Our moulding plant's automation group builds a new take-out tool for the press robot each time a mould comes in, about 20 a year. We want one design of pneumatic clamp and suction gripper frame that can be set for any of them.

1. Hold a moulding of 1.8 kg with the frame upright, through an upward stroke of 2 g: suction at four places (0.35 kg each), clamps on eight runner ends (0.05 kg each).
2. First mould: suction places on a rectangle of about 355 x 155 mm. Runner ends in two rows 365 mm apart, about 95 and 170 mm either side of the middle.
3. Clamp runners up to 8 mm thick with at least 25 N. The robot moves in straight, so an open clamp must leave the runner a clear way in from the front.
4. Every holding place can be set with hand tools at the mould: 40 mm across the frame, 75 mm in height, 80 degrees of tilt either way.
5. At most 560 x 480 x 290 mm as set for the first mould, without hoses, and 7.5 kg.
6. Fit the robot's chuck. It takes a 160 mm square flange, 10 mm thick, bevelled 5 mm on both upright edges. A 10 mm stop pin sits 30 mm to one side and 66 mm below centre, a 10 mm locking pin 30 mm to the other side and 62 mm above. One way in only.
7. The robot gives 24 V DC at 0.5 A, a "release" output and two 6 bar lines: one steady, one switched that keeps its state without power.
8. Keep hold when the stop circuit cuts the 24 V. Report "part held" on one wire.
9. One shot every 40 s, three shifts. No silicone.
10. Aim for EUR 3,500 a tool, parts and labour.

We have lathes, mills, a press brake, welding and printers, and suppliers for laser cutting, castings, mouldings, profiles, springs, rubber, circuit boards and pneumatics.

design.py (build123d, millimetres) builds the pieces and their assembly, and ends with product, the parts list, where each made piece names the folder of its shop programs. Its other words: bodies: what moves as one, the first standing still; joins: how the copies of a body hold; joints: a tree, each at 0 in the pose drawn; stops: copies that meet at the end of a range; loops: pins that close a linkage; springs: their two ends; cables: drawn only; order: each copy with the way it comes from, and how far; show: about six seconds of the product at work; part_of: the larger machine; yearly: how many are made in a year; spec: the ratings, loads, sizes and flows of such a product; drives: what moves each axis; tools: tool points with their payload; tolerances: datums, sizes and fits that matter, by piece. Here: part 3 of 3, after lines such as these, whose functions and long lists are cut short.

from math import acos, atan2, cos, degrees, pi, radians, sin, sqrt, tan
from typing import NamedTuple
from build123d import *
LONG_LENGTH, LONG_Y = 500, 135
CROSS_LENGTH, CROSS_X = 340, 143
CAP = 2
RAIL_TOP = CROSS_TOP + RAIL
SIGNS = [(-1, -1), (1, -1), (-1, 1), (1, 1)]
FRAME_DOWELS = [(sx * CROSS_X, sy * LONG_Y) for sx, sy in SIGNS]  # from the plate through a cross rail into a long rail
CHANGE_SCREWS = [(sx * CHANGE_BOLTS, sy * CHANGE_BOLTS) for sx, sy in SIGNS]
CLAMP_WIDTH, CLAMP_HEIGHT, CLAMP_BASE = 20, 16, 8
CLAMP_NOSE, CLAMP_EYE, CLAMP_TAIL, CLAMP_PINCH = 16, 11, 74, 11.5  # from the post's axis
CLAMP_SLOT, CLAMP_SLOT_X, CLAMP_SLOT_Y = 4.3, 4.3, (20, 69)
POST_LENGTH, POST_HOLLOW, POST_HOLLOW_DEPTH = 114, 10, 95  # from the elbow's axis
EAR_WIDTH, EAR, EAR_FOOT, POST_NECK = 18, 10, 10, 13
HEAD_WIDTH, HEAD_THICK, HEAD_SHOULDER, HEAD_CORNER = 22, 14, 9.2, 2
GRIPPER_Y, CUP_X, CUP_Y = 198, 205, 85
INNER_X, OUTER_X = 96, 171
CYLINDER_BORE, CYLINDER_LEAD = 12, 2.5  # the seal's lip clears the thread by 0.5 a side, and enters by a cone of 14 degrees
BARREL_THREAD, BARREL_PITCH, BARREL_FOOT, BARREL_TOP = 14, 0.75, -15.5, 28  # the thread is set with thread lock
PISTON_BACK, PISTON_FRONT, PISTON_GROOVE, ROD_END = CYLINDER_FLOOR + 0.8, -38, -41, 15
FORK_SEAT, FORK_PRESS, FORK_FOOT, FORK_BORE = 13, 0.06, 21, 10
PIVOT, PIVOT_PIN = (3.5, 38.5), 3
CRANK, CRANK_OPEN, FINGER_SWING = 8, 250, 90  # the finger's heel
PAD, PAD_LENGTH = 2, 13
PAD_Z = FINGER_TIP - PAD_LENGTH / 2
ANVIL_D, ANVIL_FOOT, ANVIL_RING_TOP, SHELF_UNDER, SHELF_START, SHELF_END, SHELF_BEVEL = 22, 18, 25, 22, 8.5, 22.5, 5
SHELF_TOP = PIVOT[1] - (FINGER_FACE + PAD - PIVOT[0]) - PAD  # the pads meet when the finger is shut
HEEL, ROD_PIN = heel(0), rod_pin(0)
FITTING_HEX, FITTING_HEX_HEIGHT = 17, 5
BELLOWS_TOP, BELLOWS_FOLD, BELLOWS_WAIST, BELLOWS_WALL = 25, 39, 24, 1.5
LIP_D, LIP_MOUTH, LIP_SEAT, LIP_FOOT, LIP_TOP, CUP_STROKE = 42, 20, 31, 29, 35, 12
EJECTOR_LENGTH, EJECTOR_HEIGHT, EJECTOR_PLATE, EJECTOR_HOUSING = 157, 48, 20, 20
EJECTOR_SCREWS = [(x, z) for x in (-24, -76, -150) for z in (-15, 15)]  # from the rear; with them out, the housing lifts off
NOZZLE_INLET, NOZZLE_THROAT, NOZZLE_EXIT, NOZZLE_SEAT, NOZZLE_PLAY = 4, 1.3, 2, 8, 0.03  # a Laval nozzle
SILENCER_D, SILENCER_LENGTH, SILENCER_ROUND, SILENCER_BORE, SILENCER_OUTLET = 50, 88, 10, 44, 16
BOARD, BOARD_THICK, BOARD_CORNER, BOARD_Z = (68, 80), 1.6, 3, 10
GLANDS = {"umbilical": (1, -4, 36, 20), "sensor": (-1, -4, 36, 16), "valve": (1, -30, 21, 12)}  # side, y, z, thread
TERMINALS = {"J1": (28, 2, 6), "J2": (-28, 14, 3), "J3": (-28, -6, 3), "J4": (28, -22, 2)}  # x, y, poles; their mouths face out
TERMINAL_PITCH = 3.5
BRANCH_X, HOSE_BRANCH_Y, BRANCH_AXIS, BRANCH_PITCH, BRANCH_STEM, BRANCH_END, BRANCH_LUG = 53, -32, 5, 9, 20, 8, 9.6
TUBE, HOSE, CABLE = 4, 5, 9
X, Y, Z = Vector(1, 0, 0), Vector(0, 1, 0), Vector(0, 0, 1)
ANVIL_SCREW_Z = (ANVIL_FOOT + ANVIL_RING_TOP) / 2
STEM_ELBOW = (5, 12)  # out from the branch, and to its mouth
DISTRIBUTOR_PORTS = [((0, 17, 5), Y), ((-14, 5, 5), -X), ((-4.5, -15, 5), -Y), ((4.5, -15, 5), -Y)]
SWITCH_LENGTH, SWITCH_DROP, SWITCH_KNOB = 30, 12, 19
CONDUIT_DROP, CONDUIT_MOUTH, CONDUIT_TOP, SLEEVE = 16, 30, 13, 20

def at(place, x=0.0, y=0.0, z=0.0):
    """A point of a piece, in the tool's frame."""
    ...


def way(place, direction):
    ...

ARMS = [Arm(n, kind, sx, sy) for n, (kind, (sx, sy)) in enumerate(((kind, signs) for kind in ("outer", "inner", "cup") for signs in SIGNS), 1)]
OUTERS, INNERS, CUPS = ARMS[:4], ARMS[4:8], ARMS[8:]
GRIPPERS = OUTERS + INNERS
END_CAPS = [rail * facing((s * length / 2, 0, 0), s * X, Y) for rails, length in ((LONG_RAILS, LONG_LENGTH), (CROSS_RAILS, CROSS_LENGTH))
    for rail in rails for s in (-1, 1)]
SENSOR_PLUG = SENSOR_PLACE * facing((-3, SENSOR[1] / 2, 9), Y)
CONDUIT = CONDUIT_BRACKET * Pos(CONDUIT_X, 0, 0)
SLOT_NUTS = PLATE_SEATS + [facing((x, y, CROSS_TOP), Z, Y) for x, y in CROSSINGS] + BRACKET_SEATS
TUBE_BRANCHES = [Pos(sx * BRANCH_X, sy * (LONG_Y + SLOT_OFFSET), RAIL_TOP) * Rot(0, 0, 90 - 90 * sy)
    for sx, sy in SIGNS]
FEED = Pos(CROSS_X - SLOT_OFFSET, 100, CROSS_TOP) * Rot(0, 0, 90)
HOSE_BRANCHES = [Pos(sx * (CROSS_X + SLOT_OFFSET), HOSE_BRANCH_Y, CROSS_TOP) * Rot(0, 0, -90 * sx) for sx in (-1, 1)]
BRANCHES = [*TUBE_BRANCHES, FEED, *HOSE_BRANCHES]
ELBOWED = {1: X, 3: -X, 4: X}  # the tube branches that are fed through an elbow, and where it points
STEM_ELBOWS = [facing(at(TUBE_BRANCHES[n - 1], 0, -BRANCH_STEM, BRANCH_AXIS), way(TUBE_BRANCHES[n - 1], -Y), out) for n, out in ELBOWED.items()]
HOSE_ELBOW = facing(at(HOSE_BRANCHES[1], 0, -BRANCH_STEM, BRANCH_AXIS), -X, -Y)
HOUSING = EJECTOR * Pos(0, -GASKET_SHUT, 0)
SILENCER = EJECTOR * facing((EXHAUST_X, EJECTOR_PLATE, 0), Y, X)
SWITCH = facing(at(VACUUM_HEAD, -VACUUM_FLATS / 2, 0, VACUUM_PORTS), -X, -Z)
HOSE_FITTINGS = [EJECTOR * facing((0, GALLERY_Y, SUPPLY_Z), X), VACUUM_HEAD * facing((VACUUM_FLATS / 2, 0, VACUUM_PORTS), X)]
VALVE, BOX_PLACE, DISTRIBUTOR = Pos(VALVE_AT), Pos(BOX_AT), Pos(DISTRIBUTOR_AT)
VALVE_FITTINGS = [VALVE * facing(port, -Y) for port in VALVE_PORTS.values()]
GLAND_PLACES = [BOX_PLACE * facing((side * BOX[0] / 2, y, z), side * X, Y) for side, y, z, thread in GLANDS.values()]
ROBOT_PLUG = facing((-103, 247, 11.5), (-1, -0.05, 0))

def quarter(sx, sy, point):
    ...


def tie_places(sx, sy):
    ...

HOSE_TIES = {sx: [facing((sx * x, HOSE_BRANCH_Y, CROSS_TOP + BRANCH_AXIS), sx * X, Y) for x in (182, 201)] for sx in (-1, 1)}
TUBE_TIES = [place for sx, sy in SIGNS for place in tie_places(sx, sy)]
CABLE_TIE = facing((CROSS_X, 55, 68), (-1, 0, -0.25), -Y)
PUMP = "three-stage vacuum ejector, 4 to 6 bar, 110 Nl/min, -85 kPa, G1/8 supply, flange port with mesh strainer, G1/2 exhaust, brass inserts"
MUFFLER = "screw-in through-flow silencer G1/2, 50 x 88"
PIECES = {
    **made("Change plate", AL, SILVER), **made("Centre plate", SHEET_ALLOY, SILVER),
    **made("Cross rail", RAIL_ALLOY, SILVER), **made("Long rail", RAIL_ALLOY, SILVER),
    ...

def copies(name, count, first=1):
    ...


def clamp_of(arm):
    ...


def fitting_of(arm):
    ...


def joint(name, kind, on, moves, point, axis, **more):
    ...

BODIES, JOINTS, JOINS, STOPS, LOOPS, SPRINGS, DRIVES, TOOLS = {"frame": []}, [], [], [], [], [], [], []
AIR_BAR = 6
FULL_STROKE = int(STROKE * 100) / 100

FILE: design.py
ELBOW_SWING, CUP_SWING = 91.5, 96  # either way from upright, until the head's shoulder meets the post
BESIDE_CUP, BESIDE_INNER = CUP_X - OUTER_X - CLAMP_WIDTH, 9.5  # clamp meets clamp; the inner gripper's elbow fitting meets the outer post
TO_BRANCH, TO_CAP = INNER_X - BRANCH_X - CLAMP_WIDTH / 2 - BRANCH_PITCH + 0.2, LONG_LENGTH / 2 - CUP_X - CLAMP_WIDTH / 2
# A clamp runs along the whole rail once its neighbours are off; its range here is what they leave it
SLIDE = {"outer": [-BESIDE_INNER, BESIDE_CUP], "inner": [-TO_BRANCH, BESIDE_INNER], "cup": [-BESIDE_CUP, TO_CAP]}
ANVIL_SLIDE = [HEAD_THICK / 2 - ANVIL_FOOT, BARREL_TOP - ANVIL_RING_TOP]  # set back for a thick runner, until it meets the elbow head
THRUST, DRAG = round(AIR_BAR * 0.1 * pi * (CYLINDER_BORE / 2) ** 2), 12  # N on the piston, and what its spring and seal take of that

for arm in ARMS:
    n, clamp = arm.n, clamp_of(arm)
    rail = f"Long rail-{1 + (arm.sy > 0)}"
    BODIES[f"nut {n}"] = [f"Twin slot nut-{n}", *copies("Clamp screw", 2, 2 * n - 1), *copies("Clamp washer", 2, 2 * n - 1)]
    BODIES[f"clamp {n}"] = [clamp, f"Pinch screw-{n}"]
    BODIES[f"post {n}"] = [f"Post-{n}"]
    drop = arm.post.position.Z - POST_NECK - RAIL_TOP - CLAMP_HEIGHT  # until the post's collar sits on the eye
    overhang = abs(arm.nut.position.Y - arm.clamp.position.Y)
    reach = [CLAMP_SLOT_Y[0] + 2 - overhang, CLAMP_SLOT_Y[1] - 2 - overhang]  # until the screws meet the ends of the two slots
    if (arm.kind, arm.sx, arm.sy) == ("inner", -1, -1):  # this one's tail meets the ejector first
        reach[0] = CLAMP_TAIL - GRIPPER_Y - at(HOUSING, y=-EJECTOR_HOUSING).Y
    # a full swing of the outer arm wants the inner one out of the way
    room = {"after": {f"rail slide {n + len(OUTERS)}": -22, f"post {n + len(OUTERS)}.slide": -25}} if arm.kind == "outer" else {}
    JOINTS += [
        joint(f"rail slide {n}", "slide", "frame", f"nut {n}", arm.nut.position, arm.sx * X, range=SLIDE[arm.kind],
            holds_by=[f"Twin slot nut-{n}", rail]),
        joint(f"reach {n}", "slide", f"nut {n}", f"clamp {n}", arm.nut.position, way(arm.clamp, -Y), range=reach,
            holds_by=[clamp, f"Clamp washer-{2 * n}"]),
        joint(f"post {n}", "turn-slide", f"clamp {n}", f"post {n}", arm.clamp.position, Z,
            range={"slide": [-drop, POST_LENGTH - POST_NECK - drop], "turn": [-180, 180]},
            holds_by=[clamp, f"Post-{n}"], comes_out=True, **room),
    ]
    hinge = way(arm.post, Y) * arm.out  # positive leans the arm outward

    if arm.kind == "cup":
        c = n - len(GRIPPERS)
        BODIES[f"knuckle {c}"] = [f"{name}-{c}"
            for name in ("Knuckle", "Knuckle screw", "Knuckle washer", "Hose elbow", "Cup seal", "Cup fitting", "Bellows")]
        BODIES[f"lip {c}"] = [f"Lip carrier-{c}", f"Cup lip-{c}", f"Cup filter-{c}"]
        JOINTS += [
            joint(f"cup elbow {c}", "hinge", f"post {n}", f"knuckle {c}", arm.post.position, hinge,
                range=[arm.lean - CUP_SWING, arm.lean + CUP_SWING], holds_by=[f"Knuckle-{c}", f"Post-{n}"]),
            # the bellows also lets its lip tilt onto the moulding; only its stroke is a joint
            joint(f"bellows {c}", "slide", f"knuckle {c}", f"lip {c}", at(arm.cup, z=BELLOWS_TOP),
                way(arm.cup, -Z), range=[0, CUP_STROKE], holds_by="load"),
        ]
        SPRINGS.append({"copy": f"Bellows-{c}", "from": [f"knuckle {c}", list(at(arm.cup, z=FITTING_HEX_HEIGHT))],
            "to": [f"lip {c}", list(at(arm.cup, z=BELLOWS_TOP))]})
        TOOLS.append({"on": f"Cup lip-{c}", "at": list(at(arm.cup, z=LIP_TOP)), "payload_kg": 0.35})
        continue

    g, across, upright = arm.gripper, way(arm.gripper, Y), 90 - arm.lean
    BODIES[f"head {n}"] = [f"{name}-{n}" for name in ("Elbow head", "Elbow screw", "Elbow washer", "Head screw")]
    BODIES[f"gripper {n}"] = [f"{name}-{n}" for name in ("Barrel", "Cylinder", "Fork", "Pivot pin", "Spring")] + [fitting_of(arm)]
    BODIES[f"anvil {n}"] = [f"{name}-{n}" for name in ("Anvil", "Anvil pad", "Anvil screw")]
    BODIES[f"piston {n}"] = [f"{name}-{n}" for name in ("Piston", "Piston rod", "Piston seal", "Rod pin")]
    BODIES[f"link {n}"] = [f"Link-{n}"]
    BODIES[f"finger {n}"] = [f"{name}-{n}" for name in ("Finger", "Finger pad", "Heel pin")]
    JOINTS += [
        joint(f"elbow {n}", "hinge", f"post {n}", f"head {n}", arm.post.position, hinge, range=[-ELBOW_SWING - upright, ELBOW_SWING - upright],
            holds_by=[f"Elbow head-{n}", f"Post-{n}"], **room),
        # with its screw loose the barrel also slides about 10 in the head's eye; only its roll is a joint
        joint(f"roll {n}", "hinge", f"head {n}", f"gripper {n}", g.position, way(g, Z), holds_by=[f"Elbow head-{n}", f"Barrel-{n}"]),
        joint(f"anvil {n}", "slide", f"gripper {n}", f"anvil {n}", at(g, z=ANVIL_SCREW_Z), way(g, Z), range=ANVIL_SLIDE,
            holds_by=[f"Anvil screw-{n}", f"Barrel-{n}"]),
        joint(f"piston {n}", "slide", f"gripper {n}", f"piston {n}", at(g, z=PISTON_GROOVE), way(g, Z), range=[0, FULL_STROKE]),
        joint(f"link {n}", "hinge", f"piston {n}", f"link {n}", at(g, z=ROD_PIN), across),
        joint(f"finger {n}", "hinge", f"gripper {n}", f"finger {n}", at(g, PIVOT[0], 0, PIVOT[1]), across, range=[0, FINGER_SWING]),
    ]
    LOOPS.append({"between": [f"link {n}", f"finger {n}"], "at": list(at(g, HEEL[0], 0, HEEL[1])), "axis": list(across)})
    STOPS += [{"joint": f"piston {n}", "at": 0, "between": [f"Piston-{n}", f"Cylinder-{n}"]},
        {"joint": f"piston {n}", "at": FULL_STROKE, "between": [f"Finger pad-{n}", f"Anvil pad-{n}"]}]
    SPRINGS.append({"copy": f"Spring-{n}", "from": [f"piston {n}", list(at(g, z=PISTON_FRONT))], "to": [f"gripper {n}", list(at(g, z=BARREL_FOOT))]})
    DRIVES.append({"joint": f"piston {n}", "by": [f"Cylinder-{n}", f"Piston-{n}"], "rated": THRUST - DRAG,
        "peak": THRUST, "speed": 150, "brake": False})
    TOOLS.append({"on": f"Anvil pad-{n}", "at": list(at(g, SHELF_END - PAD_LENGTH / 2, 0, SHELF_TOP + PAD)), "payload_kg": 0.05})
    JOINS += [[f"{a}-{n}", f"{b}-{n}", how] for a, b, how in (
        ("Fork", "Barrel", "press"), ("Pivot pin", "Fork", "press"), ("Rod pin", "Piston rod", "press"),
            ("Finger pad", "Finger", "glue"), ("Anvil pad", "Anvil", "glue"))]

JOINS += [[cap, rail, "press"] for cap, rail in zip(copies("End cap", 8),
    [r for r in copies("Long rail", 2) + copies("Cross rail", 2) for _ in range(2)])]
JOINS += [[pin, "Change plate-1", "press"] for pin in copies("Plate dowel", 2)]
JOINS += [["Vacuum filter-1", "Connection plate-1", "press"], ["Silencer shell-1", "Silencer neck-1", "press"]]
JOINS += [[part, "Centre plate-1", "press"] for part in copies("Clinch nut", len(CHANGE_SCREWS)) + copies("Frame dowel", len(FRAME_DOWELS))]
PLUGGED = [*zip(copies("Stem elbow", len(ELBOWED)), [f"Tube branch-{n}" for n in ELBOWED]), ("Hose stem elbow-1", "Hose branch-2")]
JOINS += [[elbow, body, "press"] for elbow, body in PLUGGED]  # the branch's toothed collet holds the stem, and lets it go again


# ================================================================ tubes and cables
def cable(d, finish, *stations):
    """A station is a point on the frame, or (point, direction), or (point, direction, body). Open directions follow the neighbours."""
    stations = [(Vector(s), None, "frame") if not isinstance(s[0], (tuple, Vector))
        else (Vector(s[0]), Vector(s[1]), s[2] if len(s) > 2 else "frame") for s in stations]
    through = []
    for k, (point, direction, body) in enumerate(stations):
        if direction is None:
            before, after = point - stations[k - 1][0], stations[k + 1][0] - point
            direction = before.normalized() * after.length + after.normalized() * before.length
        through.append([body, [round(v, 2) for v in point], [round(v, 3) for v in direction.normalized()]])
    return {"d": d, "finish": finish, "through": through}


def arc(start, heading, toward, radius, angle=90):
    """Stations along a round bend."""
    turns = [radians(a) for a in range(0, angle + 1, 30)]
    return [(Vector(start) + (heading * sin(a) + toward * (1 - cos(a))) * radius, heading * cos(a) + toward * sin(a)) for a in turns]


def leaves(place, point, direction, body="frame"):
    return at(place, *point), way(place, direction), body


def enters(place, point, direction, body="frame"):
    return at(place, *point), -way(place, direction), body


def outlet(place, side, end=leaves):
    return end(place, (side * BRANCH_PITCH / 2, BRANCH_END, BRANCH_AXIS), Y)


def stem(place):
    return enters(place, (0, -BRANCH_STEM, BRANCH_AXIS), -Y)


def stem_mouth(place):
    return enters(place, (STEM_ELBOW[1], 0, STEM_ELBOW[0]), X)


def pole_at(name, pole):
    """On the board; the poles count from 0, anticlockwise round the board."""
    x, y, poles = TERMINALS[name]
    return x, y + (pole - (poles - 1) / 2) * TERMINAL_PITCH * (1 if x > 0 else -1)


def terminal(name, pole):
    return at(BOX_PLACE, *pole_at(name, pole), BOARD_Z + BOARD_THICK), -Z


BLUE, JET, GREY = "#2f9fe0 plastic", "black rubber", "#77777f rubber"
CORES, STRIPPED = [f"{colour} plastic" for colour in ("brown", "blue", "black", "white", "grey", "yellow")], 15
LOOP = {  # the free loop of each tube and hose, in its quarter's own signs
    ("outer", -1, -1): [(80, 261, 76), (105, 279, 80), (140, 283, 86), (178, 271, 101), (206, 244, 112), (231, 201, 134)],
    ("inner", -1, -1): [(80, 253, 77), (100, 266, 83), (123, 266, 93), (146, 246, 106)],
    ("outer", 1, -1): [(80, 259, 76), (109, 272, 80), (144, 275, 86), (182, 260, 98), (212, 241, 113), (231, 211, 131)],
    ("inner", 1, -1): [(82, 250, 77), (106, 259, 83), (130, 256, 93), (146, 241, 106)],
    **{("outer", sx, 1): [(104, 235, 68), (149, 234, 68), (192, 224, 78), (226, 209, 105), (235, 200, 135)] for sx in (-1, 1)},
    **{("inner", sx, 1): [(98, 230, 73), (122, 239, 82), (142, 236, 98)] for sx in (-1, 1)},
    ("cup", -1, -1): [(229, 37, 66), (254, 46, 94), (262, 56, 130), (246, 57, 160)],
    ("cup", 1, -1): [(228, 44, 63), (257, 68, 78), (272, 88, 112), (260, 76, 148)],
    **{("cup", sx, 1): [(228, -28, 63), (249, -19, 76), (261, -3, 102), (261, 18, 138), (249, 44, 168)] for sx in (-1, 1)},
}

# Supply, from the robot through the umbilical: 24 V DC, 0.5 A (fused 0.5 A on the board), and two air lines at 6 bar.
# Gripper air, switched by a bistable valve in the robot: hose to the reducing branch, then blue tubes by the distributor and four branches to the cylinders.
# Steady air: hose to the valve's port P; its port A feeds the drive nozzle. Vacuum: head, two branches, four hoses to the knuckles.
# Valve coil, 24 V 85 mA: the robot's short-proof "release" output on J1.3, diode across it, two leads from J4.
# The valve is open, and the cups hold, while its coil is dead. Only "release" shuts it: air then runs back through the first stage, and they let go.
# Part sensor, 24 V 30 mA: lead to J2, signal on J1.4. Vacuum switch, 24 V 20 mA: lead to J3, signal on J1.5. Both together, "part held": J1.6, once the board's circuit is drawn.
# The robot's stop circuit cuts its drives and the 24 V, and leaves both air lines as they are: cups and fingers keep the moulding.
CABLES = []
for arm in GRIPPERS:
    sx, sy, side = arm.sx, arm.sy, -1 if arm.kind == "outer" else 1
    tied = [leaves(place, (side * TUBE / 2 * (1 if way(place, X).X * sx > 0 else -1), 0, 0), Z) for place in tie_places(sx, sy)]
    end = enters(arm.port, (0, 0, 10), Z, f"gripper {arm.n}") if arm.kind == "outer" else enters(arm.port, (14, 0, 7), X, f"gripper {arm.n}")
    CABLES.append(cable(TUBE, BLUE, outlet(TUBE_BRANCHES[SIGNS.index((sx, sy))], side * sx * sy), *tied,
        *[tuple(quarter(sx, sy, p)) for p in LOOP[arm.kind, sx, sy]], end))
for c, arm in enumerate(CUPS, 1):
    sx, sy = arm.sx, arm.sy
    start = outlet(HOSE_BRANCHES[sx > 0], -sx * sy)
    CABLES.append(cable(HOSE, JET, start, *[leaves(place, (sy * HOSE / 2, 0, 0), Z) for place in HOSE_TIES[sx]],
        *[tuple(quarter(sx, sy, p)) for p in LOOP["cup", sx, sy]], enters(arm.port, (23, 0, 11), X, f"knuckle {c}")))

UMBILICAL = [
    *arc(at(CONDUIT, 0, -CONDUIT_MOUTH, -CONDUIT_DROP), -Y, X, 64),
    *[(x, y, 12) for x, y in ((320, -94), (371, -73), (403, -25), (395, 29), (358, 73), (304, 112), (237, 149), (161, 185), (83, 220), (-5, 238))],
]
to_distributor = [leaves(DISTRIBUTOR, *port) for port in DISTRIBUTOR_PORTS]
CABLES += [
    cable(TUBE, BLUE, outlet(FEED, 1), (106, 103, 63), (92, 109, 78), stem_mouth(STEM_ELBOWS[2])),
    cable(TUBE, BLUE, outlet(FEED, -1), (85, 96, 52), (63, 82, 36), (61, 48, 28), enters(DISTRIBUTOR, *DISTRIBUTOR_PORTS[0])),
    cable(TUBE, BLUE, to_distributor[1], (20, 1, 26), (-50, 1, 26), (-80, 14, 26), (-97, 48, 26), (-102, 78, 33),
        (-100, 98, 56), (-86, 112, 83), stem_mouth(STEM_ELBOWS[1])),
    cable(TUBE, BLUE, to_distributor[2], (54.5, -55, 28), (45, -92, 30), (26, -112, 44),
        (3, -115.5, 66), (-17, -115.5, 85), stem_mouth(STEM_ELBOWS[0])),
    cable(TUBE, BLUE, to_distributor[3], (64, -50, 29), (58, -78, 46), (54, -94, 76), stem(TUBE_BRANCHES[1])),
    cable(HOSE, JET, leaves(CONDUIT, (6.5, 3, 0), Z), ((203, 1, 50), Z), (202, 20, 77), (199, 56, 80), (185, 90, 66), stem(FEED)),
    cable(HOSE, JET, leaves(CONDUIT, (6.5, -3, 0), Z), ((203, -6, 50), Z), (203, 14, 82), (194, 48, 90), (183, 78, 84),
        (163, 97, 77), (141, 90, 70), (129, 68, 59), (122, 35, 51), (122, -45, 40),
        *arc((122, -85, 29), -Y, -X, 16, 180), enters(VALVE_FITTINGS[0], (0, 0, 11), Z)),
    cable(HOSE, JET, leaves(VALVE_FITTINGS[1], (0, 0, 11), Z), (97, -100, 50), (82, -102, 70),
        (62, -79, 88), enters(HOSE_FITTINGS[0], (0, 0, 14), Z)),
    cable(HOSE, JET, leaves(HOSE_FITTINGS[1], (0, 0, 14), Z), (42, -41, 72), (66, -64, 50), (74, -91, 36), (90, -107, 32),
        (109, -107, 39), (122, -94, 51), (126, -70, 59), stem_mouth(HOSE_ELBOW)),
    cable(HOSE, JET, leaves(SWITCH, (SWITCH_DROP, 0, SWITCH_LENGTH), X), (-73, -36, 48), (-96, -37, 45), (-114, -32, 55), stem(HOSE_BRANCHES[0])),
    cable(CABLE, GREY, leaves(CONDUIT, (-3, 0, 0), Z), *arc((193, -3, 42), Z, Y, 29)[:-1], *arc((193, 26, 71), Y, -X, 29),
        leaves(CABLE_TIE, (0, 0, 0), Z), (110, 54, 61), enters(GLAND_PLACES[0], (0, 0, 22), Z), enters(GLAND_PLACES[0], (0, 0, -8), Z)),
    cable(3.5, JET, leaves(SENSOR_PLUG, (0, 0, 14), Z), *arc((-142, 96, 87), Y, Vector(2, 0, -1).normalized(), 12, 180), (-118, 72, 65),
        (-101, 57, 58), enters(GLAND_PLACES[1], (2, 0, 19), Z), enters(GLAND_PLACES[1], (2, 0, -8), Z)),
    cable(3, JET, leaves(SWITCH, (0, -8, SWITCH_KNOB), -Y), (-59, -6, 70), (-64, 12, 56), (-73, 29, 44),
        *arc((-90, 37.6, 38.8), -X, Vector(0, 3, 4).normalized(), 12, 180),
        enters(GLAND_PLACES[1], (-2, 0, 19), Z), enters(GLAND_PLACES[1], (-2, 0, -8), Z)),
    *[cable(1.5, JET, leaves(VALVE, (-16, y, 14), -X), (73 - 2 * k, y - 36, 38), (74 - 2 * k, 15, 42),
        enters(GLAND_PLACES[2], (1.2 - 2.4 * k, 0, 16), Z), enters(GLAND_PLACES[2], (1.2 - 2.4 * k, 0, -8), Z), terminal("J4", 1 - k))
            for k, y in enumerate((26, 14))],
    *[cable(1.4, colour, enters(GLAND_PLACES[0], (1.5 * (k - 2.5), 0, -8), Z), terminal("J1", k)) for k, colour in enumerate(CORES)],
    *[cable(1.4, colour, *[leaves(ROBOT_PLUG, (1.5 * (k - 2.5), 0, z), Z) for z in (-STRIPPED, 0)]) for k, colour in enumerate(CORES)],
    *[cable(1.1, colour, enters(GLAND_PLACES[1], (x + 1.1 * (k - 1), 0, -8), Z), terminal(name, k))
        for name, x in (("J2", 2), ("J3", -2)) for k, colour in enumerate(CORES[:3])],
    cable(SLEEVE, "#232326 rubber", *UMBILICAL, leaves(ROBOT_PLUG, (0, 0, 0), Z)),
    # The grey cable and both air hoses run on unbroken through the conduit elbow and the sleeve; only the cable is drawn in the sleeve
    cable(CABLE, GREY, *UMBILICAL, leaves(ROBOT_PLUG, (0, 0, -STRIPPED), Z)),
]


# ================================================================ order of assembly
def put(names, direction=None, travel=40):
    step = {"put": [names] if isinstance(names, str) else list(names)}
    return step if direction is None else {**step, "from": [round(v, 6) for v in direction], "travel": travel}


def group(name, *steps):
    return {"group": name, "steps": list(steps)}


def washered(name, count, first=1):
    return copies(f"{name} screw", count, first) + copies(f"{name} washer", count, first)


def parts_of(unit):
    counts = {"Housing screw": len(EJECTOR_SCREWS)}
    return [copy for name, piece in PIECES.items() if piece.get("bought") == unit for copy in copies(name, counts.get(name, 1))]


def nuts_in(near):
    places = [(f"Slot nut-{n}", p) for n, p in enumerate(SLOT_NUTS, 1)] + [(f"Branch nut-{n}", p)
        for n, p in enumerate(BRANCHES, 1)] + [(f"Twin slot nut-{a.n}", a.nut) for a in ARMS]
    return [name for name, place in places if near(place.position)]


ORDER = [put("Centre plate-1"), put(copies("Clinch nut", 4), Z), put(copies("Frame dowel", 4), Z)]
for n, s in enumerate((-1, 1), 1):
    ORDER += [group(f"cross rail {n}", put(f"Cross rail-{n}"), put(nuts_in(lambda p: p.Z < RAIL_TOP - 1 and p.X * s > 0), Y, CROSS_LENGTH)),
        put(f"@cross rail {n}", Z, 50)]
ORDER += [
    put(washered("Plate", 8), -Z),
    group("vacuum head", put("Vacuum head-1"), put("Hose fitting-2", X), put("Vacuum switch-1", -X)),
    group("ejector", put(parts_of(PUMP)), put(copies("Spacer", 2), -Z), put("Hose fitting-1", X),
        put("Vacuum seal-1", Y), put("@vacuum head", Y), put(copies("Vacuum screw", 2), Y), put(parts_of(MUFFLER), Y)),
    put("@ejector", Z, 80), put(copies("Ejector screw", 2), -Z),
    group("change plate", put("Change plate-1"), put(copies("Plate dowel", 2), Z)), put("@change plate", -Z), put(copies("Change screw", 4), -Z),
]
for n, s in enumerate((-1, 1), 1):
    ORDER += [group(f"long rail {n}", put(f"Long rail-{n}"), put(nuts_in(lambda p: p.Z > RAIL_TOP - 1 and p.Y * s > 0), X, LONG_LENGTH)),
        put(f"@long rail {n}", Z)]
ORDER += [put(copies("Crossing sleeve", 8), Z, 50), put(washered("Crossing", 8), Z, 50)]
ORDER += [put(f"End cap-{n}", way(place, Z)) for n, place in enumerate(END_CAPS, 1)]
ORDER += [put("Box-1", Z, 90), put(copies("Box seal", 4), Z, 70), put(copies("Box screw", 4), Z, 70)]
for name, place in zip(GLANDS, GLAND_PLACES):
    ORDER += [put(f"{name.title()} gland-1", way(place, Z), 15), put(f"{name.title()} locknut-1", way(place, -Z), 15)]
ORDER += [
    put("Signal board-1", Z, 70), put(copies("Board screw", 4), Z, 70),
    group("valve", put("Valve-1"), put(copies("Valve fitting", 2), -Y)), put(["@valve"], Z, 70), put(copies("Valve screw", 2), Z, 70),
    *[step for n, ((elbow, body), place) in enumerate(zip(PLUGGED, STEM_ELBOWS + [HOSE_ELBOW]), 1)
      for step in (group(f"branch {n}", put(body), put(elbow, way(place, Z))), put(f"@branch {n}", Z, 60))],
    put(["Tube branch-2", "Feed branch-1", "Hose branch-1", "Distributor-1"], Z, 80),
    put(copies("Branch screw", len(BRANCHES)) + ["Distributor screw-1"], Z, 80),
    group("sensor", put("Sensor bracket-1"), put(["Part sensor-1", "Sensor window-1"], Z), put(copies("Sensor screw", 2), -Z),
        put("Sensor plug-1", Y)), put("@sensor", Z, 60), put(washered("Bracket", 2), Z, 60),
    put("Conduit bracket-1", X), put(washered("Bracket", 2, 3), X),
    put("Conduit elbow-1", -Z), put("Conduit nut-1", Z),
    put([clamp_of(a) for a in ARMS], Z), put(washered("Clamp", 2 * len(ARMS)), Z),
    *[put([f"Pinch screw-{a.n}" for a in ARMS if way(a.pinch, Z).X * s > 0], s * X, 25) for s in (-1, 1)],
    put(copies("Post", len(ARMS)), Z, 90),
]
for arm in GRIPPERS:
    n = arm.n
    ahead, inward, across, screw_side = way(arm.gripper, Z), way(arm.gripper, X), way(arm.gripper, -Y), way(arm.post, -Y)
    ORDER += [
        group(f"linkage {n}", put(f"Piston rod-{n}"), put(f"Link-{n}", ahead), put(f"Rod pin-{n}", across),
            put(f"Finger-{n}", ahead), put(f"Finger pad-{n}", inward), put(f"Heel pin-{n}", across)),
        group(f"piston {n}", put(f"Piston-{n}"), put(f"Piston seal-{n}", -ahead)),
        group(f"gripper {n}", put(f"Barrel-{n}"), put(f"Anvil-{n}", ahead), put(f"Anvil screw-{n}", -inward),
            put(f"Anvil pad-{n}", ahead), put(f"Fork-{n}", ahead), put(f"@linkage {n}", ahead, 90), put(f"Pivot pin-{n}", across),
            put(f"Spring-{n}", -ahead), put(f"@piston {n}", -ahead), put(f"Cylinder-{n}", -ahead, 50)),
        group(f"head {n}", put(f"Elbow head-{n}"), put(f"@gripper {n}", ahead, 70), put(f"Head screw-{n}", screw_side), put(fitting_of(arm), -ahead)),
        {**put(f"@head {n}"), "path": [list(-screw_side * 24), [0, 0, 160]]},
        put(washered("Elbow", 1, n), screw_side),
    ]
for c, arm in enumerate(CUPS, 1):
    ahead, screw_side = way(arm.cup, Z), way(arm.post, -Y)
    ORDER += [
        group(f"cup {c}", put(f"Knuckle-{c}"), put(f"Hose elbow-{c}", -screw_side), put(f"Cup seal-{c}", ahead), put(f"Cup fitting-{c}", ahead),
            put([f"{name}-{c}" for name in ("Bellows", "Lip carrier", "Cup lip", "Cup filter")], ahead)),
        put(f"@cup {c}", -screw_side, 25), put(washered("Knuckle", 1, c), screw_side),
    ]
# Tubes and cables are run now; then the box is shut and the ties are drawn up.
ORDER += [put("Robot plug-1", Z), put("Lid-1", Z), put(copies("Lid screw", 4), Z),
    {**put([*copies("Tube tie", len(TUBE_TIES)), *copies("Hose tie", 4), "Cable tie-1", "Bundle tie-1"]), "in_place": "tied"}]


def each(name, arms, value):
    return {f"{name} {n}": value for n in range(1, len(arms) + 1)}


# The arms are set for the mould; then the cups take the moulding, the fingers shut on its runners, and both let go.
SET_UP = {
    **each("rail slide", ARMS, 8), **each("reach", ARMS, 8), **each("elbow", GRIPPERS, 30), **each("roll", GRIPPERS, 45),
    **each("anvil", GRIPPERS, -6), **each("cup elbow", CUPS, 30),
    **{f"post {a.n}.slide": 12 for a in ARMS}, **{f"post {a.n}.turn": -20 * a.sx * a.sy for a in ARMS},
}
AS_SET = dict.fromkeys(SET_UP, 0)
GRIP, CUP_PULL = 28, 50  # N at the pads' middle at 6 bar, after spring, seal and pins; and on a cup at -85 kPa
# At the switch's -70 kPa a cup pulls 41 N and holds 20 N in shear, twice what its 0.35 kg ask on an upward stroke of 2 g.
EXHAUST = list(at(SILENCER, z=SILENCER_LENGTH - 2))

product = {
    "name": "Mould take-out tool with four suction cups and eight finger grippers",
    "yearly": 20,
    # It is drawn lying on its change plate; at work the robot's chuck holds that plate, and the frame stands upright
    "part_of": "take-out robot of an injection moulding press",
    "pieces": PIECES,
    "bodies": BODIES,
    "joins": JOINS,
    "joints": JOINTS,
    "stops": STOPS,
    "loops": LOOPS,
    "springs": SPRINGS,
    "drives": DRIVES,
    "tools": TOOLS,
    "cables": CABLES,
    "order": ORDER,
    "tolerances": {  # this press fit alone holds the fork against the piston's thrust
        "Barrel": {"features": [{"at": [FORK_SEAT / 2, 0, (FORK_FOOT + BARREL_TOP) / 2], "size": "H7"}]},
        "Fork": {"features": [{"at": [(FORK_SEAT + FORK_PRESS) / 2, 0, (FORK_FOOT + BARREL_TOP) / 2], "size": "h7"}]},
    },
    "show": [
        {"move": SET_UP, "seconds": 1.3},
        {"move": AS_SET, "seconds": 1.3},
        {"move": {**AS_SET, **each("bellows", CUPS, CUP_STROKE)}, "seconds": 0.8},
        {"move": {**AS_SET, **each("piston", GRIPPERS, FULL_STROKE)}, "seconds": 0.8},
        {"move": {**AS_SET, **each("piston", GRIPPERS, 0)}, "seconds": 0.8},
        {"move": {**AS_SET, **each("bellows", CUPS, 0)}, "seconds": 0.8},
    ],
    "spec": {
        "size": [LONG_LENGTH + 2 * CAP, None, None],
        "grams": 6500,
        "volts": 24,
        "watts": 4,
        "work": [{"drive": "piston 1", "by": "fluid", "out": "finger 1", "travel": FINGER_SWING,
            "newtons": round(GRIP * (PAD_Z - PIVOT[1])), "rated": THRUST}],
        "loads": [{"in": "Cylinder-1", "bar": AIR_BAR}, {"in": "Nozzle housing-1", "bar": AIR_BAR},
            {"on": "Cup fitting-4", "newtons": CUP_PULL, "way": list(way(CUPS[3].cup, Z))},
            {"on": "Anvil-1", "newtons": GRIP, "way": list(way(GRIPPERS[0].gripper, Z))}],
        "flows": [  # the second and third carry vacuum, 0.85 bar under the room's pressure
            {"of": "compressed air", "bar": AIR_BAR, "in": list(at(HOSE_FITTINGS[0], z=10)), "out": EXHAUST, "bore": NOZZLE_THROAT},
            {"of": "air", "bar": 0, "in": list(at(HOSE_FITTINGS[1], z=10)), "out": EXHAUST, "bore": 2},
            {"of": "air", "bar": 0, "in": list(at(CUPS[0].cup, z=BELLOWS_TOP - 4)), "out": list(at(CUPS[0].port, 18, 0, 11)), "bore": 3},
        ],
    },
}
